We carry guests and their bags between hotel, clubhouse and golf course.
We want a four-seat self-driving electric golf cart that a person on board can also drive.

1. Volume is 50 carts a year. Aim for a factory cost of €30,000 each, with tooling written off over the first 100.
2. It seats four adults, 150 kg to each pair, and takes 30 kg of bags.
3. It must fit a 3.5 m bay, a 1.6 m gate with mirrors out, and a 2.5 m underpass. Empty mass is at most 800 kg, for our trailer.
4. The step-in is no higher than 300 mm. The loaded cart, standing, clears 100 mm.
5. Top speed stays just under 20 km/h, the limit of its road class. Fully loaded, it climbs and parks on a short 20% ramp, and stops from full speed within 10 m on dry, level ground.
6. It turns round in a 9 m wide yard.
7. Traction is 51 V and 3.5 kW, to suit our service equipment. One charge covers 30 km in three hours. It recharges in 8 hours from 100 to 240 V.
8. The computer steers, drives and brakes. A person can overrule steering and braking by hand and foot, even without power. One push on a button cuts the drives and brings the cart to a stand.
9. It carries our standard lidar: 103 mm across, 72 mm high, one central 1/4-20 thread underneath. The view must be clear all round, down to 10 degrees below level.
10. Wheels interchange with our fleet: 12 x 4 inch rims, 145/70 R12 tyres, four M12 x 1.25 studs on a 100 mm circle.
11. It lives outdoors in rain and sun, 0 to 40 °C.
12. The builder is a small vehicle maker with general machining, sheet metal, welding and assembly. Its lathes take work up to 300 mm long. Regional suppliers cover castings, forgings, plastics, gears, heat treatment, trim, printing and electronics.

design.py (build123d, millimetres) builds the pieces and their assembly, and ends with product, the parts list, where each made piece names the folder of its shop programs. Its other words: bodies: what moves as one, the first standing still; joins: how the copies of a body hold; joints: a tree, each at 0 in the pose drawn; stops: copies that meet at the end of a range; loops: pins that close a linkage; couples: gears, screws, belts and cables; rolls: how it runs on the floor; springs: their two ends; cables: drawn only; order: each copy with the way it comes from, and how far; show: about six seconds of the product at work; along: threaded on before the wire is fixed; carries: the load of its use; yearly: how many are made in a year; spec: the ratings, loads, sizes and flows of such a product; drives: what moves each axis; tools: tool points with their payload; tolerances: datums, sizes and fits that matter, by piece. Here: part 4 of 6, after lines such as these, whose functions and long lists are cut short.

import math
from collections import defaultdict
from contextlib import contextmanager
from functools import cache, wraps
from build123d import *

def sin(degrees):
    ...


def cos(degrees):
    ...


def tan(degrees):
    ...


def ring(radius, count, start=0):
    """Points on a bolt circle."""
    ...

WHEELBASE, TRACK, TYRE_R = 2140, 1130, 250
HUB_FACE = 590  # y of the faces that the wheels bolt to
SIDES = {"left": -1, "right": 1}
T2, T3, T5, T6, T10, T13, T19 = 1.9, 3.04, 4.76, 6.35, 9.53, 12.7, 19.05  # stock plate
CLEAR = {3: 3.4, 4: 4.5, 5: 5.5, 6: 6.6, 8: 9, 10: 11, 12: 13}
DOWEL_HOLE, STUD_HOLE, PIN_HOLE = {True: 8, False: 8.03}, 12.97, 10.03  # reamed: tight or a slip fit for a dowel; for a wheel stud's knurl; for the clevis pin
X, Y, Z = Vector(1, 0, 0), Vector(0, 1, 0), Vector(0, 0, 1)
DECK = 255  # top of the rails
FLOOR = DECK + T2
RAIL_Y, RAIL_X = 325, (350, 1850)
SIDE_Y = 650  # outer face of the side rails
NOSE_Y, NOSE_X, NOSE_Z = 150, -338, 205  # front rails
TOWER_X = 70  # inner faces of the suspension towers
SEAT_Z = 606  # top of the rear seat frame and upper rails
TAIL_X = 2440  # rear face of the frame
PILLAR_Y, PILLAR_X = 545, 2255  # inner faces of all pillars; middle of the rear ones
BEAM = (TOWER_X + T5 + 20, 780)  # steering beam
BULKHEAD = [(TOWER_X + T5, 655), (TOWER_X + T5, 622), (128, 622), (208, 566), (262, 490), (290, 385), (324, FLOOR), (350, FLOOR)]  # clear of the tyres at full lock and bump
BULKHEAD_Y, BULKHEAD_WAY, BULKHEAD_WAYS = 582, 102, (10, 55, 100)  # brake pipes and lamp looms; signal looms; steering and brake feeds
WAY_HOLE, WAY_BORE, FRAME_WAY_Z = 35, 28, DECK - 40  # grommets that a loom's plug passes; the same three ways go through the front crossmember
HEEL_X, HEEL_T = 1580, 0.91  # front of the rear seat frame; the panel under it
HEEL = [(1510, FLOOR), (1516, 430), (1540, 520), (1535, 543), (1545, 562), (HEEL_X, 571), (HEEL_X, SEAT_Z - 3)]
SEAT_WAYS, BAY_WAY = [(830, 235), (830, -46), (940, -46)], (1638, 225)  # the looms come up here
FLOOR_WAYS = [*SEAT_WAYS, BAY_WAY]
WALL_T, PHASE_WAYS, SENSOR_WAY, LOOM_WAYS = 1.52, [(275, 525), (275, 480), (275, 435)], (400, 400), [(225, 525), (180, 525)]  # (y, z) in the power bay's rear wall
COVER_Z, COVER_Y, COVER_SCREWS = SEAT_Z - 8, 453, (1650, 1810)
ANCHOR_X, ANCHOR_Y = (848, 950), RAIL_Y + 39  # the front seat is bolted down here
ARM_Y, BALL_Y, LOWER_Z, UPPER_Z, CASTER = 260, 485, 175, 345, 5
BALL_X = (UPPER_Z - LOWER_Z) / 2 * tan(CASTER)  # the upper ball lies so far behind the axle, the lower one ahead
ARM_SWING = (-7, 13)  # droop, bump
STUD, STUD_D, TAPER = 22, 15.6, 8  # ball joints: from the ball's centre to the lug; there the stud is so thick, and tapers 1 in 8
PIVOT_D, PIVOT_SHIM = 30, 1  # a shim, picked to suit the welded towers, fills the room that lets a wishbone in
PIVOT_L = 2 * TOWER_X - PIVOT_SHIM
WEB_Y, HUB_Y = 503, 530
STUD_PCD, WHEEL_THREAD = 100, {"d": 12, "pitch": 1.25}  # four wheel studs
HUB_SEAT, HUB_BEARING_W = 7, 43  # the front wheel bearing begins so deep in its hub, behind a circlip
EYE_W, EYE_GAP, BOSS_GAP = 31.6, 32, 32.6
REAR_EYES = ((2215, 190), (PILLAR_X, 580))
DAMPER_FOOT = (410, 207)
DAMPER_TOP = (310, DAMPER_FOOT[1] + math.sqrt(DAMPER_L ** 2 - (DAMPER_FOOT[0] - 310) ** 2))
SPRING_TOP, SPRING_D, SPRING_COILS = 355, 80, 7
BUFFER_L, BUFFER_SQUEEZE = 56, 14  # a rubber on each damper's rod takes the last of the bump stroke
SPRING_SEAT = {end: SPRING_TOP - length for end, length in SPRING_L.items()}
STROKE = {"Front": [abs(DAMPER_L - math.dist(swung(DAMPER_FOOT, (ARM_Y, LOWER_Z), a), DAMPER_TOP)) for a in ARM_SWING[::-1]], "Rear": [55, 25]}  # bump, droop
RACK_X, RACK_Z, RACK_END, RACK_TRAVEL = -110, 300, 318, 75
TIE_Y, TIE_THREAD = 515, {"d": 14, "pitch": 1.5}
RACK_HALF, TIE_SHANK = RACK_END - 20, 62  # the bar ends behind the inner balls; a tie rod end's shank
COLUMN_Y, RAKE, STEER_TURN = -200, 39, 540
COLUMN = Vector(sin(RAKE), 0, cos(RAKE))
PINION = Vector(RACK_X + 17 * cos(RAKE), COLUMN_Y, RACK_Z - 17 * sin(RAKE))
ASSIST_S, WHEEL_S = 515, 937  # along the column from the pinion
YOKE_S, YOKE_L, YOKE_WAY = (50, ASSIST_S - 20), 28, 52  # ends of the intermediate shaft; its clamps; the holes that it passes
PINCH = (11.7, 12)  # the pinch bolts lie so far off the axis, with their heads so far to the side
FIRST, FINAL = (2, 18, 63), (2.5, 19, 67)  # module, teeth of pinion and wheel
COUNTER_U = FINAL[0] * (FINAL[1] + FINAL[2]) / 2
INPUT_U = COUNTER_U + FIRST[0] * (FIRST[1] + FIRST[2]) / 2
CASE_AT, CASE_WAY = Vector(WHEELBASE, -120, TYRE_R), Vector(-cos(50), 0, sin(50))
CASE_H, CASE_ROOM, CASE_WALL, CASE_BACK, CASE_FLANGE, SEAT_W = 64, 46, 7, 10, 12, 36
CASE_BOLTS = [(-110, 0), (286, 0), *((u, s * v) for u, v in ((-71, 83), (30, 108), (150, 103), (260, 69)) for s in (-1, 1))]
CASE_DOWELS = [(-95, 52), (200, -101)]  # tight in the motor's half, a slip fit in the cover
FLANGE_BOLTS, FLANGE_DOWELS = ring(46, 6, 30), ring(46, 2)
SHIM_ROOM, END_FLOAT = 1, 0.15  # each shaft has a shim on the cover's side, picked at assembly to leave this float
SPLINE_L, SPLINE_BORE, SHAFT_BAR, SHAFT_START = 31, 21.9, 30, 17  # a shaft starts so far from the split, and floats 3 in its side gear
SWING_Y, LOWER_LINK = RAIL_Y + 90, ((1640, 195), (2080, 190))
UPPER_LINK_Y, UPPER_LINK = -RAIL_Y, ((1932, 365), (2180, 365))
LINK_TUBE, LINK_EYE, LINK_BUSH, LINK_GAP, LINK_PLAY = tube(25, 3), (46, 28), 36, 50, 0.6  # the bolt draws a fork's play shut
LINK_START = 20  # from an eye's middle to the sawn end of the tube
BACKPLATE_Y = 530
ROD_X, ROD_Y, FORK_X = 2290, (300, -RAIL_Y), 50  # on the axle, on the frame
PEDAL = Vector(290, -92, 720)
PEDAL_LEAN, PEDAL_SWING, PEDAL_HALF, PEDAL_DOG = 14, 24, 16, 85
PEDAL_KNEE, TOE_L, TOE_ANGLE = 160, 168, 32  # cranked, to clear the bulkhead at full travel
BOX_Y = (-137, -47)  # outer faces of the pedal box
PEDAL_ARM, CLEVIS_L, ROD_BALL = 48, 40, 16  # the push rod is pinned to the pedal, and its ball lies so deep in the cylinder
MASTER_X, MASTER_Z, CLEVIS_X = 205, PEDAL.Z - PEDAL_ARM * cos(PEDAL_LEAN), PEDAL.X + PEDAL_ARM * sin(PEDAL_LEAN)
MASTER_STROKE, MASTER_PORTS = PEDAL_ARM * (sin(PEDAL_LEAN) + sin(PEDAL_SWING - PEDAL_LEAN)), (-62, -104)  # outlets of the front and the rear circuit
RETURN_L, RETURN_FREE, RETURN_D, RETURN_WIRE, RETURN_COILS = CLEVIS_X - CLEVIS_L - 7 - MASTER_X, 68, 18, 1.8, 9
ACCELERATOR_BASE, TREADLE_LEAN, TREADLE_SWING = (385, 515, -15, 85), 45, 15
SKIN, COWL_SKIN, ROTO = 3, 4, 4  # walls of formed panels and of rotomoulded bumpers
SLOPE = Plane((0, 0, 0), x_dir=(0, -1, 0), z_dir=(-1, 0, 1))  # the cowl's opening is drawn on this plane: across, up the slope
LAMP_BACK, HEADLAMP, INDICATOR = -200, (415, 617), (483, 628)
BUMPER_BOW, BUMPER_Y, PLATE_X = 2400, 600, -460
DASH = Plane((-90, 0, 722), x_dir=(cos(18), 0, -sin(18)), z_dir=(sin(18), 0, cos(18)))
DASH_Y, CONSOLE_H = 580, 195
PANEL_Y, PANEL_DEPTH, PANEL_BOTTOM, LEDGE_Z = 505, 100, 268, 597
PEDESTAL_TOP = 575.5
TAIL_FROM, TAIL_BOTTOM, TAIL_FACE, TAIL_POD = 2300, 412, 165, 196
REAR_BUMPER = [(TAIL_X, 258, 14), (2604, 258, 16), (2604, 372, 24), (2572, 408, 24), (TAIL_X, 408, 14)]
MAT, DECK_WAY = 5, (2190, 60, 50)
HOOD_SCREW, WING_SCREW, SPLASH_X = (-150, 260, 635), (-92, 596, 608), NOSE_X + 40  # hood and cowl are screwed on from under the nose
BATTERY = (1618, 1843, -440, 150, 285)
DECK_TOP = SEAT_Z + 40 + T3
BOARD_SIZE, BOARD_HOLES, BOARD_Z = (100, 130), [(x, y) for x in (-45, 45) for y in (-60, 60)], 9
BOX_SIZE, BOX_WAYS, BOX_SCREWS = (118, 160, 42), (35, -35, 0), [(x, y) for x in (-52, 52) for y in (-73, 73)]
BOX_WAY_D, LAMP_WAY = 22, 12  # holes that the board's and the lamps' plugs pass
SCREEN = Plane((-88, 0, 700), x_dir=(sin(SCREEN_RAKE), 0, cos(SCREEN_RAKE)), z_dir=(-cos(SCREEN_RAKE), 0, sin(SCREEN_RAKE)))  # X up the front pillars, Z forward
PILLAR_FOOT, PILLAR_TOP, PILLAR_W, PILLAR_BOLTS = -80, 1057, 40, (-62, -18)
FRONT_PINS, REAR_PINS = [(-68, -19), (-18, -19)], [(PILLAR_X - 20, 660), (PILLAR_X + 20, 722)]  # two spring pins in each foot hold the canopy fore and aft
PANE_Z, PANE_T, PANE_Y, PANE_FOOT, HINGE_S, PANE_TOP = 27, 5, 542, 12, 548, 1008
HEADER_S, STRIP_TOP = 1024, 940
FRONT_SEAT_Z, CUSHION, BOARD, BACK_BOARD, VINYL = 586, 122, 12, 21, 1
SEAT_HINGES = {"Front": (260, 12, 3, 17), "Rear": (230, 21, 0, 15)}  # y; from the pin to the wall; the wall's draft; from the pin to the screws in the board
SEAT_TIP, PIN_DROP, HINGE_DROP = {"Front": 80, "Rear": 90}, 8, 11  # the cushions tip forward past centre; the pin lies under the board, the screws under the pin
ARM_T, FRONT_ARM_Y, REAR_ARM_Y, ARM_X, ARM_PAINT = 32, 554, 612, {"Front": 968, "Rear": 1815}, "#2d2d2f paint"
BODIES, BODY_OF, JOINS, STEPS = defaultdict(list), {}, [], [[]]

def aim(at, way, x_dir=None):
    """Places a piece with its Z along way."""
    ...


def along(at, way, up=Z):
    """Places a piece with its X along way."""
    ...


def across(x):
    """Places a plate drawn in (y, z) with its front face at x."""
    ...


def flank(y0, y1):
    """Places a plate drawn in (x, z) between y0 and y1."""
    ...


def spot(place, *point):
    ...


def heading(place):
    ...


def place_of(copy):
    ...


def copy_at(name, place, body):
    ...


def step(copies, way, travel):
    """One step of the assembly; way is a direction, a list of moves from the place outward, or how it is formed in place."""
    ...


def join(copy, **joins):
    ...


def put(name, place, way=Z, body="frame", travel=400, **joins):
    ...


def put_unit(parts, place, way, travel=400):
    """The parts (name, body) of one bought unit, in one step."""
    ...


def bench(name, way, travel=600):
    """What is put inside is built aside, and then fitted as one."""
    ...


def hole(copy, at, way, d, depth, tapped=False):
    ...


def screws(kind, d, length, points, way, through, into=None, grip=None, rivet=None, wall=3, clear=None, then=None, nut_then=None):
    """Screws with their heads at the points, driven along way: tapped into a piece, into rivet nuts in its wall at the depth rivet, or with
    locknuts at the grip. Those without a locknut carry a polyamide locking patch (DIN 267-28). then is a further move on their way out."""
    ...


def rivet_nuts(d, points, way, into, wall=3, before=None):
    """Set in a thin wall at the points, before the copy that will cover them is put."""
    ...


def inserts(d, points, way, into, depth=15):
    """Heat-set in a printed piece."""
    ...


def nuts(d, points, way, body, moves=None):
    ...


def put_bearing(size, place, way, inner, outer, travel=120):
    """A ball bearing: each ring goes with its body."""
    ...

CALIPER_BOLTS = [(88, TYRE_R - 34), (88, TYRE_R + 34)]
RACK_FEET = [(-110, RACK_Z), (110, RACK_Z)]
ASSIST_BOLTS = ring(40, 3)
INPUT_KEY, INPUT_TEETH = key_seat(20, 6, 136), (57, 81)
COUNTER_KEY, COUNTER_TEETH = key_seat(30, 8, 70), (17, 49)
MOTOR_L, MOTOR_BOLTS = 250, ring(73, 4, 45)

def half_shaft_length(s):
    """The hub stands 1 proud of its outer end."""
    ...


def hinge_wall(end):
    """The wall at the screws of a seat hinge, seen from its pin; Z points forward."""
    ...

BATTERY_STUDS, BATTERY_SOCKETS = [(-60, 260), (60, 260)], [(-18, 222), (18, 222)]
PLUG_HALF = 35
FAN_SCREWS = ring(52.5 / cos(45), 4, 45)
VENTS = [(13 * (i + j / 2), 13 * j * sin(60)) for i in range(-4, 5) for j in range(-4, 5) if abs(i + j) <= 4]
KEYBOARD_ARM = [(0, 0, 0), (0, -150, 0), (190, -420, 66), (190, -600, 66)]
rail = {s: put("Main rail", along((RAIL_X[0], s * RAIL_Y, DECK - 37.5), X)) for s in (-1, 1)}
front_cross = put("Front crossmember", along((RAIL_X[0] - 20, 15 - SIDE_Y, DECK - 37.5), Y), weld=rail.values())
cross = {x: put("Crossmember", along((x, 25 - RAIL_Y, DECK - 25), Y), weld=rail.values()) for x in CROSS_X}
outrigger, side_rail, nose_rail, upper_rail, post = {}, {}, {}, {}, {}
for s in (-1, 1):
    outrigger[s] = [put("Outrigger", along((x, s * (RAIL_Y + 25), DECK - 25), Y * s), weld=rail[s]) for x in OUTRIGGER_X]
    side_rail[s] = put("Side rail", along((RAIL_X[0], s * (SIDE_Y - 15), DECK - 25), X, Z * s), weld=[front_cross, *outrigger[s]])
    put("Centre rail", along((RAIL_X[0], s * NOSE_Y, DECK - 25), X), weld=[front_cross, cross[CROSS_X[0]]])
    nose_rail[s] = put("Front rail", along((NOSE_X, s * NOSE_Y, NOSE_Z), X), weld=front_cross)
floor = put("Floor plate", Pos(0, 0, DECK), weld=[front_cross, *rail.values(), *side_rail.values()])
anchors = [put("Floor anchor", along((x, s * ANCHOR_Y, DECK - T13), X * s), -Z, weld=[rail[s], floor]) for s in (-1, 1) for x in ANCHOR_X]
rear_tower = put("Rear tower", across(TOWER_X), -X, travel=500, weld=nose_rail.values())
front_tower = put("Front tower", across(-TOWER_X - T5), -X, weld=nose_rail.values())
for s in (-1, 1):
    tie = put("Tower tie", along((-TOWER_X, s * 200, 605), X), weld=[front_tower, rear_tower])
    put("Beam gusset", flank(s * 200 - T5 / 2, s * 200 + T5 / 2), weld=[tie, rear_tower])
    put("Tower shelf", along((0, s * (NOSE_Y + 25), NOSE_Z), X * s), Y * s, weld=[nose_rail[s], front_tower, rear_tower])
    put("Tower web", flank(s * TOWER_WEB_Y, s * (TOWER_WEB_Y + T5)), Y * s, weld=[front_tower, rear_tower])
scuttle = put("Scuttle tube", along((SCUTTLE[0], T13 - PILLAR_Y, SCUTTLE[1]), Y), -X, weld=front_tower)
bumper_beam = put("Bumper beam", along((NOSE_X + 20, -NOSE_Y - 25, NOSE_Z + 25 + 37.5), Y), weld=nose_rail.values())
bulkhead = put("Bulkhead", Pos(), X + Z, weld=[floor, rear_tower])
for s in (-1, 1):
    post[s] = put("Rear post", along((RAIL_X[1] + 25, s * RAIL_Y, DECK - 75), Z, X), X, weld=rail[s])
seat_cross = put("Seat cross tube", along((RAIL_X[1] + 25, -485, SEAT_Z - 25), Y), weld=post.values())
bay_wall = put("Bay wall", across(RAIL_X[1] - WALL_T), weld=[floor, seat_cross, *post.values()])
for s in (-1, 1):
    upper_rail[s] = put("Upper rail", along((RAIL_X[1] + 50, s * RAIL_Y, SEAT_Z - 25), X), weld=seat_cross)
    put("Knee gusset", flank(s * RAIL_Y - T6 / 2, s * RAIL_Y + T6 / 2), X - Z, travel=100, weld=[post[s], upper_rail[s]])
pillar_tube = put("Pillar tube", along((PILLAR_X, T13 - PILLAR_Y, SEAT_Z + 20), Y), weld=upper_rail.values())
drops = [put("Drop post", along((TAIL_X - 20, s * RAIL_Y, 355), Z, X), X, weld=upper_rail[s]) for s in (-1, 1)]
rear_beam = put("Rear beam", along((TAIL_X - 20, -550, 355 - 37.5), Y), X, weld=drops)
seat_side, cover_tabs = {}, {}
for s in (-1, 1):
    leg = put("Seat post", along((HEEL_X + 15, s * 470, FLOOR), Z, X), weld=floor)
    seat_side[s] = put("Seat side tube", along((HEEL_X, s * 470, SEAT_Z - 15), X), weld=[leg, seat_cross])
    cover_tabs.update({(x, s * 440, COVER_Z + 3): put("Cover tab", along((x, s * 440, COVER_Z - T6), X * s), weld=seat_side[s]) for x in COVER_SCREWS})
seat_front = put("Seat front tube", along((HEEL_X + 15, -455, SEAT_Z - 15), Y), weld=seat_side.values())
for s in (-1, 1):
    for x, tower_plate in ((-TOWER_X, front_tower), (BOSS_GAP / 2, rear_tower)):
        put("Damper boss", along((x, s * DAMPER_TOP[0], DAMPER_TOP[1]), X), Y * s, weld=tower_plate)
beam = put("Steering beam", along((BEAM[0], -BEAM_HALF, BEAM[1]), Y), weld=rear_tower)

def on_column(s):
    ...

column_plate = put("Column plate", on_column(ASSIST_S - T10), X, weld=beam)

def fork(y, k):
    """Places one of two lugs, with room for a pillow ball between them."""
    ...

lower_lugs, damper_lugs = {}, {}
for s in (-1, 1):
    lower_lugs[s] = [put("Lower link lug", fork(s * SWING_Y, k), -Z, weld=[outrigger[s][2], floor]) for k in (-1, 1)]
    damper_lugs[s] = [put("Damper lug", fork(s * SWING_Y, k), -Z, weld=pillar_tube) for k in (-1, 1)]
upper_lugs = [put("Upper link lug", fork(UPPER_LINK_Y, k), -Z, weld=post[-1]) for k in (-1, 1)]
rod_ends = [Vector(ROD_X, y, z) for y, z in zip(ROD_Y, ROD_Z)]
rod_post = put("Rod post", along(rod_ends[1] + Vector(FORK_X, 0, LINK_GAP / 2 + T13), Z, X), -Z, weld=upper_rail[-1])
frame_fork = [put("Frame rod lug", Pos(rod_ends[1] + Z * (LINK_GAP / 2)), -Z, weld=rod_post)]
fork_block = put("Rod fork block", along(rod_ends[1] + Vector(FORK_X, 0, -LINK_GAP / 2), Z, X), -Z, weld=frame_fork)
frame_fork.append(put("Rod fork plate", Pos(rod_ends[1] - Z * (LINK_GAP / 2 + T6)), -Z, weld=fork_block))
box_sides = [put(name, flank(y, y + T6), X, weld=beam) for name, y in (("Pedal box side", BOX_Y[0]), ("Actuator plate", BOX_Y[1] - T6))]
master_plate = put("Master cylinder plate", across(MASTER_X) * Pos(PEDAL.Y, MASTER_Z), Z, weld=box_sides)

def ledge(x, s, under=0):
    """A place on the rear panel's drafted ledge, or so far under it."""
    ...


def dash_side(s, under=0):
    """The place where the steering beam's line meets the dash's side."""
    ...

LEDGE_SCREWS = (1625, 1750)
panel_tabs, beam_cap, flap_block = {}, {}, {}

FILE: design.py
for s in (-1, 1):
    panel_tabs[s] = [put("Panel tab", ledge(x, s, SKIN + T6), Y * s, weld=seat_side[s]) for x in LEDGE_SCREWS]
    beam_cap[s] = put("Beam cap", dash_side(s, COWL_SKIN + T6), Y * s, weld=beam)
    put("Cheek", flank(s * BULKHEAD_Y, s * (BULKHEAD_Y + T2)), Y * s, weld=bulkhead)
    flap_block[s] = put("Flap block", along((TAIL_X, s * 528, 293), X), X, weld=rear_beam)
    put("Curtain hook plate", Pos(RAIL_X[0] + 30, s * (SIDE_Y - 20), DECK - 50), -Z, weld=side_rail[s])
splash = put("Splash panel", across(SPLASH_X), weld=bumper_beam)
hood_tab = {s: put("Hood tab", Pos(HOOD_SCREW[0], s * HOOD_SCREW[1], HOOD_SCREW[2] - T5), weld=scuttle) for s in (-1, 1)}
heel_panel = put("Heel panel", Pos(), -X, travel=200, weld=[floor, seat_front])
tail_tube = put("Tail tube", along(((TAIL_X + TAIL_FROM + TAIL_FACE - SKIN) / 2, -RAIL_Y - 20, 442), Y), X, weld=drops)
deck_tube = put("Deck tube", along((1990, -480, SEAT_Z + 20), Y), weld=upper_rail.values())


def arm_bracket(end, s, inner, outer, z, tube_copy):
    """A flat bracket on the seat frame, and the upright plate that the armrest is screwed to."""
    flat = put(f"{end} armrest bracket", along((ARM_X[end], s * inner, z - T10), Y * s), weld=tube_copy)
    return put("Armrest plate", Pos(ARM_X[end], 0, z) * flank(s * (outer - T10), s * outer), Y * s, weld=flat)


front_plate, rear_plate, rear_arm_bracket, wing_tab = {}, {}, {}, {}
for s in (-1, 1):
    front_plate[s] = put("Front pillar plate", flank(s * (PILLAR_Y - T13), s * PILLAR_Y), Y * s, weld=scuttle)
    rear_plate[s] = put("Rear pillar plate", flank(s * (PILLAR_Y - T13), s * PILLAR_Y), Y * s, weld=pillar_tube)
    wing_tab[s] = put("Wing tab", along((WING_SCREW[0], s * WING_SCREW[1], WING_SCREW[2] - T5), X * s), Y * s, weld=front_plate[s])
    rear_arm_bracket[s] = arm_bracket("Rear", s, 485, REAR_ARM_Y, SEAT_Z, seat_side[s])

JOINTS, LOOPS, STOPS, SPRINGS, COUPLES = [], [], [], [], []
AXLE = "rear axle"


def joint(name, kind, on, at, axis, moves=None, **more):
    JOINTS.append({"name": name, "type": kind, "on": on, "moves": moves or name, "at": Vector(at), "axis": Vector(axis), **more})


def pillow_ball(at, axis, eye, fork_body, bolt=Y):
    """Pressed into an eye; its ball goes with the fork that it is bolted in."""
    bush = copy_at("Link bush", aim(at, axis), BODY_OF[eye])
    step([bush, copy_at("Link ball", aim(at, bolt), fork_body)], axis, 60)
    join(bush, press=eye)


def damper(name, end, foot, top, axis, way):
    """A damper with its bump rubber and spring, built up on the bench."""
    line = (top - foot).normalized()
    with bench(name, way):
        parts = put_unit([(f"{end} damper body", name + " body"), (f"{end} damper rod", name + " rod")], aim(foot, line, axis), Z)
        put("Bump rubber", aim(foot + line * (SPRING_TOP - BUFFER_L), line, axis), line, name + " rod", 90, press=parts[1])
        spring = put(f"{end} spring", aim(foot + line * SPRING_SEAT[end], line, axis), line, travel=220)
        eye = put(f"{end} damper eye", aim(foot, line, axis), line, name + " rod", 60)
        if end == "Rear":
            pillow_ball(foot, axis, parts[0], AXLE)
            pillow_ball(top, axis, eye, "frame")
    ends = [-STROKE[end][1], STROKE[end][0]]
    joint(name + " stroke", "slide", name + " rod", top, line, name + " body", range=ends, **({"holds_by": "load"} if end == "Rear" else {}))  # the cart's weight against the spring
    SPRINGS.append({"copy": spring, "from": [name + " body", foot + line * SPRING_SEAT[end]], "to": [name + " rod", foot + line * SPRING_TOP]})
    if end == "Rear":
        STOPS.extend({"joint": name + " stroke", "at": at, "between": parts} for at in ends)
    return parts


def wheel_studs(hub, x, s):
    for u, v in ring(STUD_PCD / 2, 4):
        at = Vector(x + u, s * (HUB_FACE - 17), TYRE_R + v)
        put("Wheel stud", aim(at, Y * s), Y * -s, BODY_OF[hub], 90, press=hub)
        hole(hub, at - Y * s, Y * s, STUD_HOLE, 14)


def hub_face(x, s):
    return aim((x, s * HUB_FACE, TYRE_R), Y * s, X * -s)


caliper = {}
for side, s in SIDES.items():
    out, knuckle, wheel = Y * s, f"{side} knuckle", f"{side} front wheel"
    balls = {"lower": Vector(-BALL_X, s * BALL_Y, LOWER_Z), "upper": Vector(BALL_X, s * BALL_Y, UPPER_Z)}
    foot, top = Vector(0, s * DAMPER_FOOT[0], DAMPER_FOOT[1]), Vector(0, s * DAMPER_TOP[0], DAMPER_TOP[1])
    name = f"{side} front damper"
    with bench(f"{side} front corner", out):
        with bench(knuckle, Z):
            web = put("Knuckle web", flank(s * WEB_Y, s * (WEB_Y + T10)), body=knuckle)
            stub = put("Stub axle", aim((0, s * WEB_Y, TYRE_R), out), out, knuckle, weld=web)
            for ball, up in zip(balls.values(), (Z, -Z)):
                put("Knuckle lug", along(ball + up * STUD, X * (s * up.Z), up), -out, knuckle, weld=web)
            put(f"{side.title()} steering arm", along((0, 0, RACK_Z - STUD), X, -Z), -out, knuckle, weld=web)
        for level, t in (("upper", T10), ("lower", T13)):
            ball = balls[level]
            arm, pivot, up = f"{side} {level} wishbone", Vector(0, s * ARM_Y, ball.Z), Z * math.copysign(1, -ball.X)
            centre = pivot - X * (PIVOT_SHIM / 2)
            with bench(arm, -up):
                pivot_tube = put("Wishbone tube", along(centre - X * (PIVOT_L / 2 - 2), X), body=arm)
                normal = up * -s
                leaf = put(f"{level.title()} wishbone plate", along(pivot - up * ((T13 - t) / 2) - normal * (t / 2), X * math.copysign(1, ball.X), normal), out, arm, weld=pivot_tube)
                if level == "lower":
                    ribs = [put("Wishbone rib", along((x + T5 * (s < 0), 0, 0), out, X * s), body=arm, weld=leaf) for x in (-EYE_GAP / 2 - T5, EYE_GAP / 2)]
                for way in (X, -X):
                    put("Pivot bush", aim(centre + way * (PIVOT_L / 2 - 0.1), -way), way, arm, 40, press=pivot_tube)
                put("Wishbone sleeve", along(centre - X * (PIVOT_L / 2), X), X, travel=150)
                socket, _ = put_unit([("Ball joint socket", arm), ("Ball joint stud", knuckle)], aim(ball, up), -up, 70)
                join(socket, press=leaf)  # the wheel's load draws its flange against the plate
            nuts(12, [ball + up * (STUD + T13)], up, knuckle)
            joint(arm, "hinge", "frame", pivot, X * s, **({"range": ARM_SWING, "holds_by": "load"} if level == "lower" else {}))  # the cart's weight against the spring
            if level == "upper":
                parts = damper(name, "Front", foot, top, X, top - foot)
        screws("Hex bolt", 12, 60, [foot - X * (EYE_GAP / 2 + T5)], X, ribs, grip=EYE_GAP + 2 * T5, clear=12.4)
    for z, way in ((LOWER_Z, -Z), (UPPER_Z, Z)):
        put("Pivot shim", aim((TOWER_X - PIVOT_SHIM, s * ARM_Y, z), X), way, travel=50)
        screws("Hex bolt", 12, 170, [(-TOWER_X - T5, s * ARM_Y, z)], X, [front_tower, rear_tower], grip=2 * (TOWER_X + T5), clear=12.4)
    joint(name, "hinge", "frame", top, X, name + " rod")
    screws("Hex bolt", 12, 170, [top - X * (TOWER_X + T5)], X, [front_tower, rear_tower], grip=2 * (TOWER_X + T5), clear=12.4)
    LOOPS.append({"between": [name + " body", f"{side} lower wishbone"], "at": foot, "axis": X})
    STOPS += [{"joint": f"{side} lower wishbone", "at": end, "between": parts} for end in ARM_SWING]
    joint(f"{side} steering pivot", "ball", f"{side} lower wishbone", balls["lower"], (balls["upper"] - balls["lower"]).normalized(), knuckle)
    LOOPS.append({"between": [f"{side} upper wishbone", knuckle], "type": "ball", "at": balls["upper"], "axis": Z})
    # Hub, disc and caliper
    seat = Vector(0, s * HUB_Y, TYRE_R)
    with bench(f"{side} front hub", out):
        hub = put("Front hub", aim(seat, out), body=wheel)
        wheel_studs(hub, 0, s)
        _, outer = put_unit([("Wheel bearing inner ring", knuckle), ("Wheel bearing outer ring", wheel)], aim(seat + out * HUB_SEAT, out), -out, 80)
        join(hub, press=outer)
        put("Hub circlip", aim(seat + out * (HUB_SEAT - 2), out), -out, wheel, 20, snap=hub)
    put("Hub washer", aim(seat + out * (HUB_SEAT + HUB_BEARING_W), out), out, knuckle, 50)
    screws("Hex bolt", 12, 30, [seat + out * (HUB_SEAT + HUB_BEARING_W + 5)], -out, [], stub)
    put("Brake disc", hub_face(0, s), out, wheel)
    caliper[s] = put("Brake caliper", aim((0, s * HUB_FACE, TYRE_R), out), X, knuckle, 120)
    screws("Hex bolt", 10, 25, [(x, s * WEB_Y, z) for x, z in CALIPER_BOLTS], out, web, caliper[s])
    joint(wheel, "hinge", knuckle, (0, s * TRACK / 2, TYRE_R), -Y)

# Rack, tie rods and column
with bench("steering gear", [Z * 35, -X * 130, Z * 600]):
    rack_place = Pos(RACK_X, 0, RACK_Z)
    rack_housing, rack_bar, rack_pinion = copy_at("Rack housing", rack_place, "frame"), copy_at("Rack bar", rack_place, "rack"), copy_at("Rack pinion", on_column(0), "steering column")
    step([rack_housing, rack_bar, rack_pinion], Z, 400)
    for side, s in SIDES.items():
        tie, out, inner, outer = f"{side} tie rod", Y * s, Vector(RACK_X, s * RACK_END, RACK_Z), Vector(RACK_X, s * TIE_Y, RACK_Z)
        put_unit([("Tie rod socket", "rack"), ("Tie rod", tie)], aim(inner, out), out, 40)
        put("Jam nut", aim(outer - out * TIE_SHANK, -out), out, tie, 50)
        put_unit([("Tie rod end socket", tie), ("Tie rod end stud", f"{side} knuckle")], aim(outer, -Z, -out), out, 40)
        joint(tie, "ball", "rack", inner, out)
        LOOPS.append({"between": [tie, f"{side} knuckle"], "type": "ball", "at": outer, "axis": Z})
screws("Hex bolt", 10, 25, [(-TOWER_X, y, z) for y, z in RACK_FEET], -X, front_tower, rack_housing)
for side, s in SIDES.items():
    nuts(12, [(RACK_X, s * TIE_Y, RACK_Z - STUD - T13)], -Z, f"{side} knuckle")
yoke = on_column(YOKE_S[0]) * Rot(0, 0, 90)
steering_shaft = put("Intermediate shaft", yoke, COLUMN, "steering column", 600, clamp=rack_pinion)


def on_leg(points, k, t):
    """The upper face of a folded sheet, where its leg k begins; X runs along the leg."""
    start, end = (Vector(x, 0, z) for x, z in points[k:k + 2])
    way = (end - start).normalized()
    return Plane(start, x_dir=way, z_dir=way.cross(Y)).offset(t)


leg = on_leg(BULKHEAD, 2, 1.52)
column_way = leg.intersect(Axis(PINION, COLUMN))
hole(bulkhead, column_way + leg.z_dir, -leg.z_dir, YOKE_WAY, 4)
put("Column grommet", aim(column_way, leg.z_dir), "opened", snap=bulkhead)
assist, assist_shaft = put_unit([("Steering motor case", "frame"), ("Steering motor shaft", "steering column")], on_column(ASSIST_S), COLUMN)
join(steering_shaft, clamp=assist_shaft)
screws("Hex bolt", 8, 20, [spot(on_column(ASSIST_S - T10), x, y, 0) for x, y in ASSIST_BOLTS], COLUMN, column_plate, assist, then=Y.cross(COLUMN) * 400)
for k, z in ((1, YOKE_L / 2), (-1, YOKE_S[1] - YOKE_S[0] - YOKE_L / 2)):
    screws("Cap screw", 8, 25, [spot(yoke, PINCH[0], k * PINCH[1], z)], Y.cross(COLUMN) * k, [], steering_shaft, then=COLUMN.cross(Y) * (k * 200))
joint("steering column", "hinge", "frame", PINION, COLUMN, range=[-STEER_TURN, STEER_TURN])
joint("rack", "slide", "frame", (RACK_X, 0, RACK_Z), -Y, range=[-RACK_TRAVEL, RACK_TRAVEL])
COUPLES.append({"follows": "rack", "drive": "steering column", "ratio": RACK_TRAVEL / STEER_TURN, "between": [rack_bar, rack_pinion], "unit": True})

# Rear axle, built on the bench
def in_case(u, w, s=1, turn=0):
    """A place on a shaft of the gearcase, w from the split; Z points to side s."""
    return aim(CASE_AT + CASE_WAY * u + Y * w, Y * s, CASE_WAY) * Rot(0, 0, turn)


def gear_bearing(size, u, w, s, shaft):
    inner, outer = put_bearing(size, in_case(u, s * w, s), Y * s, BODY_OF[shaft], AXLE)
    join(shaft, press=inner)
    seated[s].append(outer)


def link(name, body, ends, axis, way):
    """A tube with an eye and a pillow ball at each end: the first is the frame's, the second the axle's."""
    line = (ends[1] - ends[0]).normalized()
    square = line.cross(axis).cross(line).normalized()
    with bench(body, way):
        bar = put(name, along(ends[0] + line * LINK_START, line, square), body=body)
        eyes = [put("Link eye", aim(at - square * (LINK_EYE[1] / 2), square), line * k, body, 60, weld=bar) for at, k in zip(ends, (-1, 1))]
        for at, eye, fork_body in zip(ends, eyes, ("frame", AXLE)):
            pillow_ball(at, square, eye, fork_body, axis)
    joint(body, "ball", "frame", ends[0], line)
    if body == "left lower link":
        joint(AXLE, "ball", body, ends[1], Y)
    else:
        LOOPS.append({"between": [body, AXLE], "type": "ball", "at": ends[1], "axis": axis})


def fork_bolt(at, way, lugs, **more):
    screws("Hex bolt", 12, 80, [at - way * (LINK_GAP / 2 + T6)], way, lugs, grip=LINK_GAP + 2 * T6, clear=12.4, **more)


lower_ends = {s: [Vector(x, s * SWING_Y, z) for x, z in LOWER_LINK] for s in (-1, 1)}
upper_ends = [Vector(x, UPPER_LINK_Y, z) for x, z in UPPER_LINK]
saddles, drum_brake, seated = {}, {}, defaultdict(list)
with bench(AXLE, [-Z * 500]):
    case = put("Gearcase", in_case(0, 0), body=AXLE)
    for u, v in CASE_DOWELS:
        put("Dowel", in_case(0, -10) * Pos(u, v, 0), -Y, AXLE, 30, press=case)
    put("Input seal", in_case(INPUT_U, 52), Y, AXLE, 30, press=case)
    with bench("gear train", -Y):
        with bench("differential", -Y):
            carrier = copy_at("Differential carrier", in_case(0, 0), "differential")
            side_gear = {s: copy_at("Differential side gear", aim(CASE_AT, Y * s, Z), f"{side} rear wheel") for side, s in SIDES.items()}
            step([carrier, *side_gear.values()], Y, 200)
            final_gear = put("Final gear", in_case(0, -32), Y, "differential", 120)
            screws("Cap screw", 8, 40, [spot(in_case(0, -2), x, y, 0) for x, y in ring(48, 6)], -Y, final_gear, carrier)
            for s in (-1, 1):
                gear_bearing(6008, 0, CASE_ROOM - SHIM_ROOM * (s < 0), s, carrier)
        with bench("countershaft", CASE_WAY, 200):
            counter = put("Countershaft", in_case(COUNTER_U, -50), body="countershaft")
            put("Key 8x22", in_case(COUNTER_U, -50) * COUNTER_KEY, CASE_WAY, "countershaft", 30)
            counter_gear = put("Counter gear", in_case(COUNTER_U, 7), Y, "countershaft", 80, press=counter)
            for s in (-1, 1):
                gear_bearing(6204, COUNTER_U, SEAT_W, s, counter)
        with bench("input shaft", CASE_WAY, 200):
            input_shaft = put("Input shaft", in_case(INPUT_U, -50, turn=10), body="traction rotor")
            for s in (-1, 1):
                gear_bearing(6204, INPUT_U, SEAT_W, s, input_shaft)
    for u in (COUNTER_U, INPUT_U):
        put("Shaft shim", in_case(u, -SEAT_W - 14, -1), -Y, AXLE, 30)
    # The outer rings are a light press fit, against shoulders; split face and flanges are closed with flange sealant
    cover = put("Gearcase cover", in_case(0, 0, -1), -Y, AXLE, 120, press=seated[-1])
    join(case, press=seated[1])
    screws("Cap screw", 8, 25, [spot(in_case(0, -CASE_FLANGE), u, v, 0) for u, v in CASE_BOLTS], Y, cover, case)
    put("Carrier shim", in_case(0, SHIM_ROOM - CASE_ROOM - 15, -1), -Y, AXLE, 30)
    # The case is filled for life with 0.5 l of gear oil, through the breather's hole
    vent = spot(in_case(INPUT_U, -CASE_H), 55, 0, 0)
    put("Breather", aim(vent, -Y), -Y, AXLE, 30)
    hole(cover, vent, Y, 10, 19, tapped=True)
    key_place = in_case(INPUT_U, -50, turn=10) * INPUT_KEY
    put("Key 6x28", key_place, spot(key_place, 1, 0, 0) - key_place.position, "traction rotor", 30)
    for side, s in SIDES.items():
        out, wheel, face = Y * s, f"{side} rear wheel", in_case(0, s * CASE_H, s)
        half, dowels = case if s > 0 else cover, [spot(face, x, y, 0) for x, y in FLANGE_DOWELS]
        for at in dowels:
            put("Dowel", aim(at - out * 10, out), out, AXLE, 30, press=half)
            hole(half, at, -out, DOWEL_HOLE[True], CASE_H - CASE_ROOM + 2)
        with bench(f"{side} axle half", out):
            axle = put(f"{side.title()} axle tube", along(spot(face, 0, 0, 16), out), body=AXLE)
            saddles[s] = [put("Axle saddle", fork(s * SWING_Y, k), Y * k, AXLE, 600, weld=axle) for k in (-1, 1)]
            if s < 0:
                towers = [put("Axle tower", fork(UPPER_LINK_Y, k), Y, AXLE, weld=axle) for k in (-1, 1)]
            flange = put("Axle flange", face * Pos(0, 0, -3), -out, AXLE, 80, weld=axle)
            axle_end = put("Axle end", aim((WHEELBASE, s * (BACKPLATE_Y - 50), TYRE_R), out), out, AXLE, 80, weld=axle)
            if s > 0:
                axle_fork = [put("Axle rod lug", Pos(0, ROD_Y[0], TYRE_R + 25), Z, AXLE, weld=axle)]
                fork_block = put("Rod fork block", along(rod_ends[0] - Vector(FORK_X, 0, LINK_GAP / 2), Z, X), Z, AXLE, weld=axle_fork)
                axle_fork.append(put("Rod fork plate", along(rod_ends[0] + Z * (LINK_GAP / 2), -X), Z, AXLE, weld=fork_block))
            put("Axle seal", face * Pos(0, 0, -1.5), -out, AXLE, 30, press=flange)
        for at in dowels:
            hole(flange, at - out, out, DOWEL_HOLE[False], 14)
        for x, y in FLANGE_BOLTS:
            screws("Cap screw", 10, 25, [spot(face, x, y, 12)], -out, flange, half, then=(spot(face, x, y, 0) - face.position) * 8)
        link("Lower link", f"{side} lower link", lower_ends[s], Y, -X)
        fork_bolt(lower_ends[s][1], out, saddles[s])
        if s < 0:
            link("Upper link", "upper link", upper_ends, Y, Z)
            fork_bolt(upper_ends[1], Y, towers)
        seat = Vector(WHEELBASE, s * BACKPLATE_Y, TYRE_R)
        with bench(f"{side} half shaft", out, 800):
            start = CASE_AT + out * SHAFT_START
            shaft = put("Half shaft end", aim(start, out, Z), body=wheel)
            if s > 0:
                shaft = put("Half shaft bar", along(start + out * (half_shaft_length(-1) / 2), out), out, wheel, weld=shaft)
            shaft = put("Half shaft end", aim(start + out * half_shaft_length(s), -out, Z), out, wheel, weld=shaft)
            join(shaft, press=put_bearing(6205, aim(seat - out * 15, out), out, wheel, AXLE)[0])
        drum_brake[s] = put("Drum brake", aim(seat, out, Z), out, AXLE, 100)
        screws("Hex bolt", 8, 20, [seat + Vector(x, s * 3, z) for x, z in ring(40, 4, 45)], -out, drum_brake[s], axle_end)
        with bench(f"{side} rear hub", out, 120):
            wheel_studs(put("Rear hub", aim(seat, out, Z), body=wheel), WHEELBASE, s)
        put("Hub washer", aim(seat + out * 66, out), out, wheel, 50)
        screws("Hex bolt", 12, 30, [seat + out * 71], -out, [], shaft)
        put("Brake drum", hub_face(WHEELBASE, s), out, wheel, 100)
        joint(wheel, "hinge", AXLE, (WHEELBASE, s * TRACK / 2, TYRE_R), -Y)
    stator, rotor = copy_at("Traction motor stator", in_case(INPUT_U, CASE_H), AXLE), copy_at("Traction motor rotor", in_case(INPUT_U, CASE_H, turn=10), "traction rotor")
    step([stator, rotor], Y, 100)
    screws("Cap screw", 10, 25, [spot(place_of(stator), x, y, 12) for x, y in MOTOR_BOLTS], -Y, stator, case)
    parking_brake, _ = put_unit([("Parking brake", AXLE), ("Parking brake disc", "traction rotor")], in_case(INPUT_U, CASE_H + MOTOR_L, turn=10), Y, 80)
    screws("Cap screw", 8, 80, [spot(place_of(parking_brake), x, y, 66) for x, y in ring(72.5, 3, -10)], -Y, parking_brake, stator)
fork_bolt(upper_ends[0], Y, upper_lugs)
for side, s in SIDES.items():
    fork_bolt(lower_ends[s][0], Y * -s, lower_lugs[s], nut_then=-Z * 200)
    foot, top = (Vector(x, s * SWING_Y, z) for x, z in REAR_EYES)
    name = f"{side} rear damper"
    joint(name, "ball", "frame", top, (top - foot).normalized(), name + " rod")
    damper(name, "Rear", foot, top, Y, [X * 90, -Z * 700])
    fork_bolt(top, Y * -s, damper_lugs[s], nut_then=-Z * 100)
    fork_bolt(foot, Y * s, saddles[s])
    LOOPS.append({"between": [name + " body", AXLE], "type": "ball", "at": foot, "axis": Y})
link("Lateral rod", "lateral rod", rod_ends[::-1], Z, [Y * 60, X * 60, -Z * 500])
for at, lugs, t in zip(rod_ends, (axle_fork, frame_fork), (T6, T13)):
    screws("Hex bolt", 12, 90, [at + Z * (LINK_GAP / 2 + t)], -Z, lugs, grip=LINK_GAP + T6 + T13, clear=12.4, then=Vector(60, -at.Y / 2, 0))
joint("differential", "hinge", AXLE, CASE_AT, -Y)
joint("countershaft", "hinge", AXLE, CASE_AT + CASE_WAY * COUNTER_U, -Y)
joint("traction rotor", "hinge", AXLE, CASE_AT + CASE_WAY * INPUT_U, -Y)
# Both rear wheels follow the carrier at 1 to 1, as in a straight run; in a bend the differential lets them differ
COUPLES += [{"follows": "countershaft", "drive": "differential", "ratio": -FINAL[2] / FINAL[1], "between": [counter, final_gear]},
            {"follows": "traction rotor", "drive": "countershaft", "ratio": -FIRST[2] / FIRST[1], "between": [input_shaft, counter_gear]},
            *({"follows": f"{side} rear wheel", "drive": "differential", "ratio": 1, "between": [side_gear[s], carrier], "unit": True} for side, s in SIDES.items())]


def unit(name, place, on, span, thin=False):
    """A cased unit, screwed down by its ears; span is from its middle to a screw. Thin sheet gets rivet nuts."""
    copy = put(name, place, heading(place))
    screws("Button screw", 5, 16 if thin else 10, [spot(place, u * span[0], v * span[1], 4) for u in ({-1, 1} if span[0] else {0}) for v in (-1, 1)], -heading(place), copy, on, rivet=4 * thin)
    return copy


UNITS = {"Lamp controller": unit("Lamp controller", aim((TOWER_X + T5, 200, 708), X, -Z), rear_tower, (0, 57))}


# Brake and pedals
def on_pedal(y):
    """The plane of the pedal's plate at y, leaning as the pedal does; Z points to the left."""
    return Pos(PEDAL.X, y, PEDAL.Z) * Rot(90, 0, 0) * Rot(0, 0, PEDAL_LEAN)


master_place = aim((MASTER_X, PEDAL.Y, MASTER_Z), X, Z)
master, master_piston, _ = put_unit([("Master cylinder", "frame"), ("Master piston", "brake piston"), ("Push rod", "push rod")], master_place, [Z * 45, X * 300])
screws("Hex bolt", 8, 20, [spot(master_place, 0, y, T6) for y in (-24, 24)], -X, master_plate, master, then=X * 300)
return_spring = put("Return spring", master_place, X, "push rod", 150)
for name, z in (("Spring seat", RETURN_L), ("Clevis nut", RETURN_L + 2)):
    put(name, master_place * Pos(0, 0, z), X, "push rod", 120)
clevis_at = Vector(CLEVIS_X, PEDAL.Y, MASTER_Z)
lever_y = BOX_Y[1] - T6 - 0.3
with bench("brake pedal", X, 300):
    pedal = put("Brake pedal", on_pedal(PEDAL.Y + T10 / 2), body="brake pedal")
    boss = put("Pedal boss", on_pedal(lever_y - T19 - 0.2), Y, "brake pedal", 80, weld=pedal)
    toe = on_pedal(PEDAL.Y) * Pos(PEDAL_HALF, -PEDAL_KNEE, 0) * Rot(0, 0, TOE_ANGLE) * Pos(0, 33 - TOE_L, 0) * Rot(0, 90, 0) * Rot(0, 0, 90)
    foot_plate = put("Pedal plate", toe, heading(toe), "brake pedal", weld=pedal)
    put("Pedal pad", toe * Pos(0, 0, T5), heading(toe), "brake pedal", glue=foot_plate)
    for depth, way in ((1, Y), (31.5, -Y)):
        put("Pedal bush", place_of(boss) * Pos(0, 0, depth), way, "brake pedal", 60, press=boss)
    hole(pedal, clevis_at + Y * 6, -Y, PIN_HOLE, 12)
    put("Clevis", aim(clevis_at - X * CLEVIS_L, X, Z), -X, "push rod", 60)
    put("Clevis pin", aim(clevis_at + Y * 10, Y), Y, "push rod", 45)
    nuts(8, [clevis_at - Y * 10], -Y, "push rod")
with bench("brake lever", X, 300):
    lever = put("Brake lever", on_pedal(lever_y), body="brake lever")
    dog_place = on_pedal(lever_y - T19) * Pos(PEDAL_HALF + 7, -PEDAL_DOG, 0)
    dog = put("Brake dog", dog_place, -Y, "brake lever", 40)
    screws("Cap screw", 8, 40, [spot(dog_place, 0, 0, 27)], Y, [], lever)
actuator_place = on_pedal(BOX_Y[1]) * Rot(0, 180, 0)
actuator, actuator_shaft = put_unit([("Brake actuator case", "frame"), ("Brake actuator shaft", "brake lever")], actuator_place, Y, 110)
screws("Cap screw", 6, 14, [spot(actuator_place, x, y, 8) for x, y in ring(47, 3, 90)], -Y, actuator, box_sides[1])
joint("brake lever", "hinge", "frame", PEDAL, Y, range=[0, PEDAL_SWING])
joint("brake pedal", "hinge", "brake lever", PEDAL, Y, range=[0, PEDAL_SWING], holds_by="hand", after={"brake lever": 0})  # it falls back against the dog
joint("brake piston", "slide", "frame", master_place.position, -X, range=[0, MASTER_STROKE])
joint("push rod", "ball", "brake piston", spot(master_place, 0, 0, -ROD_BALL), X)
LOOPS.append({"between": ["push rod", "brake pedal"], "at": clevis_at, "axis": Y})
SPRINGS.append({"copy": return_spring, "from": ["frame", master_place.position], "to": ["push rod", spot(master_place, 0, 0, RETURN_L)]})
STOPS += [{"joint": "brake pedal", "at": 0, "between": [pedal, dog]}, {"joint": "brake pedal", "at": PEDAL_SWING, "between": [master_piston, master]}]
heel = Pos(ACCELERATOR_BASE[1] - 27, sum(ACCELERATOR_BASE[2:]) / 2, FLOOR + 20)
accelerator, treadle = copy_at("Accelerator base", heel, "frame"), copy_at("Accelerator treadle", heel * Rot(0, TREADLE_LEAN, 0), "accelerator")
step([accelerator, treadle], X + Z, 200)
screws("Cap screw", 6, 20, [spot(heel, x, y, -16) for x, y in ((-28, -39), (-28, 39), (-88, -39))], -Z, [accelerator, floor], grip=4 + T2)
joint("accelerator", "hinge", "frame", heel.position, -Y, range=[0, TREADLE_SWING], holds_by=[accelerator, treadle])


# Battery and electrics
def loom_plug(name, place, on, thin=True):
    """Where a loom parts, so that what it feeds can be fitted and taken off."""
    UNITS[name] = put("Loom plug", place, heading(place), travel=60)
    screws("Button screw", 5, 12 if thin else 8, [spot(place, 0, -PLUG_HALF - 8, 3)], -heading(place), UNITS[name], on, rivet=3 * thin)


for y in BULKHEAD_WAYS:
    hole(bulkhead, (BULKHEAD_WAY, y, BULKHEAD[1][1] - 1), Z, WAY_HOLE, 4)
    put("Bulkhead grommet", Pos(BULKHEAD_WAY, y, BULKHEAD[1][1] + 1.52), travel=20, snap=bulkhead)
    hole(front_cross, (RAIL_X[0] - 41, y, FRAME_WAY_Z), X, WAY_HOLE, 42)
    for x, way in ((RAIL_X[0] - 40, -X), (RAIL_X[0], X)):
        put("Frame grommet", aim((x, y, FRAME_WAY_Z), way), way, travel=20, snap=front_cross)
for x, y in FLOOR_WAYS:
    put("Floor grommet", Pos(x, y, FLOOR), travel=20, snap=floor)
for y, z in (*PHASE_WAYS, SENSOR_WAY, *LOOM_WAYS):
    put("Bulkhead grommet", aim((RAIL_X[1], y, z), X), X, travel=20, snap=bay_wall)
loom_plug("Hood plug", aim((-TOWER_X - T5, 100, 575), -X, Z), front_tower, thin=False)
loom_plug("Dash plug", Pos(BEAM[0], 20, BEAM[1] + 20), beam)
loom_plug("Tail plug", aim((PILLAR_X, -150, SEAT_Z), -Z, -X), pillar_tube)
middle = Vector(sum(BATTERY[:2]) / 2, sum(BATTERY[2:4]) / 2, FLOOR)
battery = put("Traction battery", Pos(middle), [Z * 5, Y * 45, Z * 500])
for s in (-1, 1):
    screws("Hex bolt", 8, 20, [middle + Vector(x, s * (BATTERY[3] - middle.Y + 13), 4) for x in (-15, 55)], -Z, [battery, floor], grip=4 + T2, then=Y * (s * 600))
with bench("power plate", [Z * 10, -Y * 35, Z * 500]):
    power_plate = put("Power plate", Pos(0, 0, FLOOR))
    inverter = unit("Inverter", Pos(1730, 362, FLOOR + T6), power_plate, (70, 77))
screws("Cap screw", 6, 20, [(x, y, FLOOR + T6) for x, y in ((1628, 280), (1790, 262), (1831, 438))], -Z, [power_plate, floor], grip=T6 + T2)
contactor, relay = (put(name, Pos(x, 212, FLOOR), travel=500) for name, x in (("Contactor", 1693), ("Precharge relay", 1768)))
for copy, reach in ((contactor, 29), (relay, 22)):
    screws("Button screw", 5, 16, [spot(place_of(copy), 0, s * reach, 4) for s in (-1, 1)], -Z, [copy, floor], grip=4 + T2)
fuse = put("Fuse", place_of(battery) * Pos(*BATTERY_STUDS[1], BATTERY[4] + 4))
nuts(8, [spot(place_of(fuse), 0, 0, 3)], Z, "frame")
bay_cover = put("Bay cover", Pos(0, 0, COVER_Z))

for at, tab in cover_tabs.items():
    screws("Button screw", 6, 10, [at], -Z, bay_cover, tab)


def dash_controls(dash):
    top = DASH.offset(CONSOLE_H).location
    for name, y in (("Stop button", 95), ("Key switch", 40)):
        place = top * Pos(385, y, 0)
        UNITS[name] = put(name, place, DASH.z_dir, travel=60)
        hole(dash, spot(place, 0, 0, 1), -DASH.z_dir, 22.5, 8)
        put("Panel nut", place * Pos(0, 0, -COWL_SKIN - 5), -DASH.z_dir, travel=60)
    place = top * Pos(290, -40, 0)
    UNITS["Display"] = put("Display", place, DASH.z_dir)
    screws("Button screw", 4, 12, [spot(place, 0, y, -COWL_SKIN) for y in (-45, 45)], DASH.z_dir, dash, UNITS["Display"])
    hole(dash, spot(place, 0, 0, 1), -DASH.z_dir, 10, 8)
    place = top * Pos(228, PEDAL.Y, 0)  # over the brake fluid's reservoir
    hole(dash, spot(place, 0, 0, 1), -DASH.z_dir, 30, 8)
    put("Filler plug", place, DASH.z_dir, travel=20, press=dash)  # it snaps in; its barbs are left out
    for s in (-1, 1):
        place = dash_side(s) * Pos(80, s * 80, 0)
        UNITS["Side indicator", s] = put("Side indicator", place, heading(place), travel=30, glue=dash)
        hole(dash, spot(place, 0, 0, 1), -heading(place), LAMP_WAY, 8)


def seat_bay(base):
    z = FLOOR + COWL_SKIN + T6
    for name, x, y, span, turn in (("Computer", 899, -209, (55, 132), 0), ("Charger", 899, 77, (55, 97), 0), ("Buffer battery", 905, 308, (0, 82), 90), ("Fuse box", 922, 226, (0, 29), 0)):
        UNITS[name] = unit(name, Pos(x, y, z) * Rot(0, 0, turn), base, span)
    UNITS["Earth lug"] = put("Earth lug", Pos(993, 215, z) * Rot(0, 0, 90))
    screws("Button screw", 5, 8, [spot(place_of(UNITS["Earth lug"]), 0, 0, 1.8)], -Z, UNITS["Earth lug"], base)
    hole(pedestal, spot(place_of(UNITS["Earth lug"]), 0, 0, 1 - T6), -Z, 8, COWL_SKIN + 2)  # room for the screw's tip


def pedestal_side(x, z, s, half=442):
    """A place on the pedestal's drafted side wall; Z points outward."""
    return aim((x, s * (half - (PEDESTAL_TOP + 20 - z) * tan(3)), z), (0, s * cos(3), -sin(3)))


def vent_and_inlet(shell):
    """The fan blows in through the right wall; the air leaves by the gap under the cushion."""
    place = pedestal_side(899, 350, 1)
    out = heading(place)
    for x, y in VENTS:
        hole(shell, spot(place, x, y, 1), -out, 10, COWL_SKIN + 2)
    UNITS["Fan"], _ = put_unit([("Fan frame", "frame"), ("Fan rotor", "fan")], place * Pos(0, 0, -COWL_SKIN - 25), -Y, 60)
    for at in (spot(place, x, y, 0) for x, y in FAN_SCREWS):
        screws("Button screw", 4, 16, [at], -out, [shell, UNITS["Fan"]], grip=COWL_SKIN + 4, nut_then=X * math.copysign(20, at.X - place.position.X))
    joint("fan", "hinge", "frame", place.position, out)
    place = pedestal_side(875, 540, 1, 513)
    UNITS["Mains inlet"] = put("Mains inlet", place, out, travel=60)
    hole(shell, spot(place, 0, 0, 1), -out, 22.5, 8)
    put("Panel nut", place * Pos(0, 0, -COWL_SKIN - 5), -out, travel=40)


def deck_bay():
    deck = UNITS["Rear deck"] = put("Rear deck", Pos(0, 0, DECK_TOP - T3))
    for x, under in ((1990, deck_tube), (PILLAR_X, pillar_tube)):
        screws("Button screw", 6, 16, [(x, y, DECK_TOP) for y in (-460, 0, 460)], -Z, deck, under, rivet=T3)
    put("Deck grommet", Pos(*DECK_WAY[:2], DECK_TOP), travel=20, snap=deck)
    for name, y, span in (("Converter", 180, (45, 122)), ("Network switch", -150, (45, 117))):
        UNITS[name] = unit(name, Pos(2075, y, DECK_TOP), deck, span, thin=True)
    place = Pos(2075, -390, DECK_TOP)
    box = UNITS["Interface box"] = unit("Interface box", place, deck, (0, BOX_SIZE[1] / 2 + 7), thin=True)
    for y in BOX_WAYS:
        put("Box grommet", aim(spot(place, BOX_SIZE[0] / 2, y, 24), X), X, travel=20, snap=box)
    for d, points, z, depth in ((3, BOARD_HOLES, BOARD_Z, 6), (4, BOX_SCREWS, BOX_SIZE[2], 9)):
        inserts(d, [spot(place, x, y, z) for x, y in points], -Z, box, depth)
    UNITS["Interface board"] = put("Interface board", place * Pos(0, 0, BOARD_Z))
    screws("Cap screw", 3, 6, [spot(place, x, y, BOARD_Z + 1.6) for x, y in BOARD_HOLES], -Z, UNITS["Interface board"], clear=3.2)
    screws("Button screw", 4, 10, [spot(place, x, y, BOX_SIZE[2] + 3) for x, y in BOX_SCREWS], -Z, put("Interface lid", place * Pos(0, 0, BOX_SIZE[2])))


front_pillar, rear_pillar, strips = {}, {}, {}


def on_screen(s, y, z):
    """A point s up the front pillars and z ahead of their axes."""
    return SCREEN.origin + SCREEN.x_dir * s + Y * y + SCREEN.z_dir * z


def pillars_up():
    for side, s in SIDES.items():
        y, pins = s * (PILLAR_Y + PILLAR_W / 2), {}
        feet = {front_plate[s]: [on_screen(up, s * PILLAR_Y, z) for up, z in FRONT_PINS], rear_plate[s]: [Vector(x, s * PILLAR_Y, z) for x, z in REAR_PINS]}
        for foot, points in feet.items():
            pins[foot] = [put("Spring pin", aim(at + Y * (s * 18), Y * s), Y * s, travel=30, press=foot) for at in points]
        with bench(f"{side} front pillar", Y * s, 800):
            front_pillar[s] = put(f"{side.title()} front pillar", along(on_screen(PILLAR_FOOT, y, 0), SCREEN.x_dir, SCREEN.z_dir * -s))
            strips[s] = put(f"{side.title()} glazing strip", along(on_screen(PANE_FOOT if s > 0 else STRIP_TOP, s * PILLAR_Y, PANE_Z), SCREEN.x_dir * s, -SCREEN.z_dir), Y * -s)
            screws("Button screw", 5, 12, [on_screen(up, s * (PILLAR_Y - 4), PANE_Z - 14) for up in (150, 480, 810)], Y * s, strips[s], front_pillar[s])
            if s > 0:
                seat = on_screen(235, PILLAR_Y - T5, -17)
                foot = put("Keyboard arm foot", along(seat, SCREEN.x_dir, Y), -Y)
                arm = put("Keyboard arm", Pos(seat), -Y, weld=foot)
                put("Keyboard tray", Pos(seat + Vector(KEYBOARD_ARM[-1]) + Vector(0, 60, 9.5)), weld=arm)
                screws("Button screw", 6, 12, [seat + SCREEN.x_dir * k for k in (-32, 32)], Y, foot, front_pillar[s])
        screws("Button screw", 8, 50, [on_screen(up, s * (PILLAR_Y + PILLAR_W), 0) for up in PILLAR_BOLTS], Y * -s, front_pillar[s], front_plate[s])
        rear_pillar[s] = put("Rear pillar", along((PILLAR_X, y, 648), Z, X * s), Y * s)
        screws("Button screw", 8, 50, [(PILLAR_X, s * (PILLAR_Y + PILLAR_W), z) for z in (662, 709)], Y * -s, rear_pillar[s], rear_plate[s])
        for (foot, points), pillar in zip(feet.items(), (front_pillar[s], rear_pillar[s])):
            join(pillar, press=pins[foot])
            for at in points:
                hole(foot, at + Y * s, Y * -s, 6, T13 + 2)
                hole(pillar, at - Y * s, Y * s, 6, 12)


# Floor, dash and bumpers
for side, s in SIDES.items():
    sill_copy = put(f"{side.title()} sill", Pos(RAIL_X[0] - 39, s * SIDE_Y, DECK), Y * s)
    for places, clear in (((1100,), CLEAR[6]), ((420, 1800), 8.5)):  # fixed in the middle, free to grow at the ends
        screws("Button screw", 6, 16, [(x, s * (SIDE_Y + 4), DECK - 25) for x in places], Y * -s, sill_copy, side_rail[s], rivet=4, clear=clear)
    flap = put("Front mud flap", across(RAIL_X[0] - 44) * Pos(s * 545, 0), -Z)
    screws("Button screw", 6, 16, [(RAIL_X[0] - 44, s * y, 225) for y in (500, 590)], X, flap, front_cross, rivet=4, then=-Z * 300)
    flap = put("Rear mud flap", across(TAIL_X + 42) * Pos(s * 570, 0) * Rot(0, 90 - 90 * s, 0) * Pos(0, 0, -2), -Z)
    screws("Button screw", 6, 16, [(TAIL_X + 44, s * y, 293) for y in (519, 537)], -X, flap, flap_block[s])
    for k, up in ((0, 43), (1, 62)):
        place = on_leg(HEEL, k, HEEL_T).location * Pos(up, s * 470, 0)
        hole(heel_panel, spot(place, 0, 0, 1), -heading(place), 22, 3)
        put("Panel plug", place, heading(place), travel=20, press=heel_panel)  # it snaps in; its barbs are left out
with bench("dash", [DASH.z_dir * 140 + DASH.x_dir * 36, COLUMN * 550]):
    dash = put("Dash", DASH.location)
    dash_controls(dash)
bumper = put("Front bumper", Pos(), -X)
for y in (-100, 100):
    hole(bumper, (PLATE_X - 1, y, 283), X, 20, 12)
screws("Button screw", 8, 20, [(NOSE_X - ROTO, y, 283) for y in (-100, 100)], X, bumper, bumper_beam, rivet=ROTO, then=-X * 300)
number = put("Front number plate", across(PLATE_X - 1.52), -X)
screws("Button screw", 6, 16, [(PLATE_X - 1.52, y, 390) for y in (-105, 105)], X, number, bumper, rivet=1.52, wall=ROTO)
rear_face = REAR_BUMPER[1][0]
with bench("rear bumper", X):
    bumper = rear_bumper = put("Rear bumper", Pos())
    for name, y in (("Reflector", -400), ("Reflector", 400), ("Reversing lamp", -260)):
        rivet_nuts(6, [Vector(rear_face, y, 322)], -X, bumper, ROTO)
        put(name, aim((rear_face, y, 322), X), X)
for y in (-140, 140):
    hole(bumper, (rear_face + 1, y, 312), -X, 20, 12)
screws("Button screw", 8, 20, [(TAIL_X + ROTO, y, 312) for y in (-140, 140)], -X, bumper, rear_beam, rivet=ROTO, then=X * 300)
number = put("Rear number plate", across(rear_face), X)
screws("Button screw", 6, 16, [(rear_face + 1.52, y, 345) for y in (-105, 105)], -X, number, bumper, rivet=1.52, wall=ROTO)
with bench("tail", X):
    tail = put("Tail cover", across(TAIL_FROM))
    for s in (-1, 1):
        for name, y in (("Tail lamp", 338), ("Indicator", 420)):
            lamp = put(name, aim((TAIL_FROM + TAIL_POD, s * y, 555), X), X)
            screws("Button screw", 6, 12, [(TAIL_FROM + TAIL_POD - SKIN, s * y, 555)], X, tail, lamp)
screws("Button screw", 6, 16, [(TAIL_FROM + TAIL_FACE, y, 442) for y in (-230, 0, 230)], -X, tail, tail_tube, rivet=SKIN)
pillars_up()
# Front cowl and hood, with their brackets bonded in; each comes off by four screws
nose_screws = [Vector(SPLASH_X, y, 481) for y in (-45, 45)]
wing_screws = {s: [Vector(WING_SCREW[0], s * WING_SCREW[1], WING_SCREW[2])] for s in (-1, 1)}
hood_screws = {s: [Vector(HOOD_SCREW[0], s * HOOD_SCREW[1] + y, HOOD_SCREW[2]) for y in (-20, 20)] for s in (-1, 1)}
with bench("cowl", -X, 700):
    cowl = put("Front cowl", Pos())
    inserts(6, nose_screws, -X, put("Nose bracket", Pos(), X, glue=cowl))
    for side, s in SIDES.items():
        inserts(6, wing_screws[s], Z, put(f"{side.title()} wing bracket", Pos(), Y * -s, travel=100, glue=cowl))
screws("Button screw", 6, 16, [at + X * T3 for at in nose_screws], -X, splash)
for s in (-1, 1):
    screws("Button screw", 6, 16, [at - Z * T5 for at in wing_screws[s]], Z, wing_tab[s])
with bench("hood", SLOPE.z_dir):
    hood = put("Hood", Pos())
    for side, s in SIDES.items():
        inserts(6, hood_screws[s], Z, put(f"{side.title()} hood bracket", Pos(), -Z, glue=hood))
        bucket = put(f"{side.title()} lamp bucket", Pos(), -X, glue=hood)
        for name, (y, z) in (("Headlamp", HEADLAMP), ("Indicator", INDICATOR)):
            lamp = put(name, aim((LAMP_BACK, s * y, z), -X), -X)
            screws("Button screw", 6, 12, [(LAMP_BACK + 4, s * y, z)], -X, bucket, lamp)
for s in (-1, 1):
    screws("Button screw", 6, 16, [at - Z * T5 for at in hood_screws[s]], Z, hood_tab[s])
# Rear side panels
for side, s in SIDES.items():
    panel = put(f"{side.title()} rear panel", aim((0, s * PANEL_Y, 0), Y * s, X * -s), Y * s)
    for x, tab in zip(LEDGE_SCREWS, panel_tabs[s]):
        screws("Button screw", 6, 10, [ledge(x, s).position], -heading(ledge(x, s)), panel, tab)


# Seats
def upholstered(name, place, fixings=(), body="frame"):
    way = heading(place)
    board = put(f"{name} board", place, body=body)
    for at in fixings:
        put("Wood insert", aim(at, -way), -way, travel=15)
        hole(board, at - way, way, 9, BACK_BOARD + 2)
    foam = put(f"{name} foam", place, way, body, glue=board)
    put(f"{name} cover", place, way, body, glue=foam)
    return board


def cushion(end, z, wall_x, rest, into, skin=None):
    """Lies on its frame, and tips forward on two hinges. They are screwed into rivet nuts in the wall, or in a tube behind its skin."""
    name, (y, reach, _, screw_x) = f"{end.lower()} seat", SEAT_HINGES[end]
    pins, hinges = [Pos(wall_x - reach, s * y, z - PIN_DROP) for s in (-1, 1)], []
    with bench(name, [Vector(-1.2, 0, 20), Z * 450]):
        board = SEATS[end] = upholstered(f"{end} seat", Pos(0, 0, z), body=name)
        for pin in pins:
            hinges.append(put_unit([(f"{end} seat hinge base", "frame"), (f"{end} seat hinge flap", name)], pin, -Z, 60))
            for at in (spot(pin, screw_x, v, PIN_DROP - 2) for v in (-15, 15)):
                put("Hinge screw", aim(at, -Z), -Z, name, 30)
                hole(hinges[-1][1], at - Z, Z, CLEAR[4], 4)
                hole(board, at, Z, 3, BOARD + 3)
    for pin, (base, _) in zip(pins, hinges):
        wall = pin * hinge_wall(end)
        points = [spot(wall, x, 0, 2) for x in (-16, 16)]
        screws("Button screw", 5, 16, points, -heading(wall), base, into, rivet=2 + HEEL_T * bool(skin), wall=3 if skin else COWL_SKIN, then=-X * 100)
        for at in points if skin else ():
            hole(skin, at, -heading(wall), 9, 4)
    joint(name, "hinge", "frame", pins[0].position, -Y, range=[0, SEAT_TIP[end]], holds_by="hand")
    STOPS.extend([{"joint": name, "at": 0, "between": [board, rest]}, {"joint": name, "at": SEAT_TIP[end], "between": hinges[0][::-1]}])


base_z, SEATS = FLOOR + COWL_SKIN, {}
put("Floor mat", Pos(0, 0, FLOOR), "opened", glue=floor)
with bench("pedestal", [Z * 20, -Y * 1400]):
    pedestal = put("Seat pedestal", aim((0, 0, PEDESTAL_TOP), -Z))
    holder = pedestal_side(915, 365, -1)
    out = heading(holder)
    clip = put("Flare clip", holder, out)
    screws("Button screw", 4, 10, [spot(holder, x, 0, -COWL_SKIN) for x in (-22, 22)], out, pedestal, clip)
    put("Flare", holder * Pos(0, 0, 23) * Rot(0, 90, 0), X, clamp=clip)
    anchor_points = [Vector(x, s * ANCHOR_Y, FLOOR) for s in (-1, 1) for x in ANCHOR_X]
    for at, d in [(at, 16.5) for at in anchor_points] + [(Vector(x, y, FLOOR), 46) for x, y in SEAT_WAYS]:
        hole(pedestal, at - Z, Z, d, COWL_SKIN + 2)
    step([copy_at("Spacer washer", Pos(at), "frame") for at in anchor_points], Z, 400)
    vent_and_inlet(pedestal)
    with bench("front seat frame", Z):
        seat_base = put("Seat base plate", Pos(0, 0, base_z))
        tubes, front_arm_bracket = [], {}
        for s in (-1, 1):
            legs = [put("Front seat post", along((x, s * 385, base_z + T6), Z, X), weld=seat_base) for x in (818, 980)]
            tubes.append(put("Front seat side tube", along((780, s * 385, FRONT_SEAT_Z - 12.5), X), weld=legs))
            front_arm_bracket[s] = arm_bracket("Front", s, 397.5, FRONT_ARM_Y, FRONT_SEAT_Z, tubes[-1])
        for x in (792.5, 1087.5):
            seat_tube = put("Front seat cross tube", along((x, -372.5, FRONT_SEAT_Z - 12.5), Y), weld=tubes)
        post_tab = put("Back post tab", Pos(0, 0, FRONT_SEAT_Z - T6), weld=seat_tube)
for at, anchor in zip(anchor_points, anchors):
    screws("Cap screw", 8, 25, [at + Z * (COWL_SKIN + T6)], -Z, [seat_base, floor], anchor)
seat_bay(seat_base)
front_arm, rear_arm = {}, {}
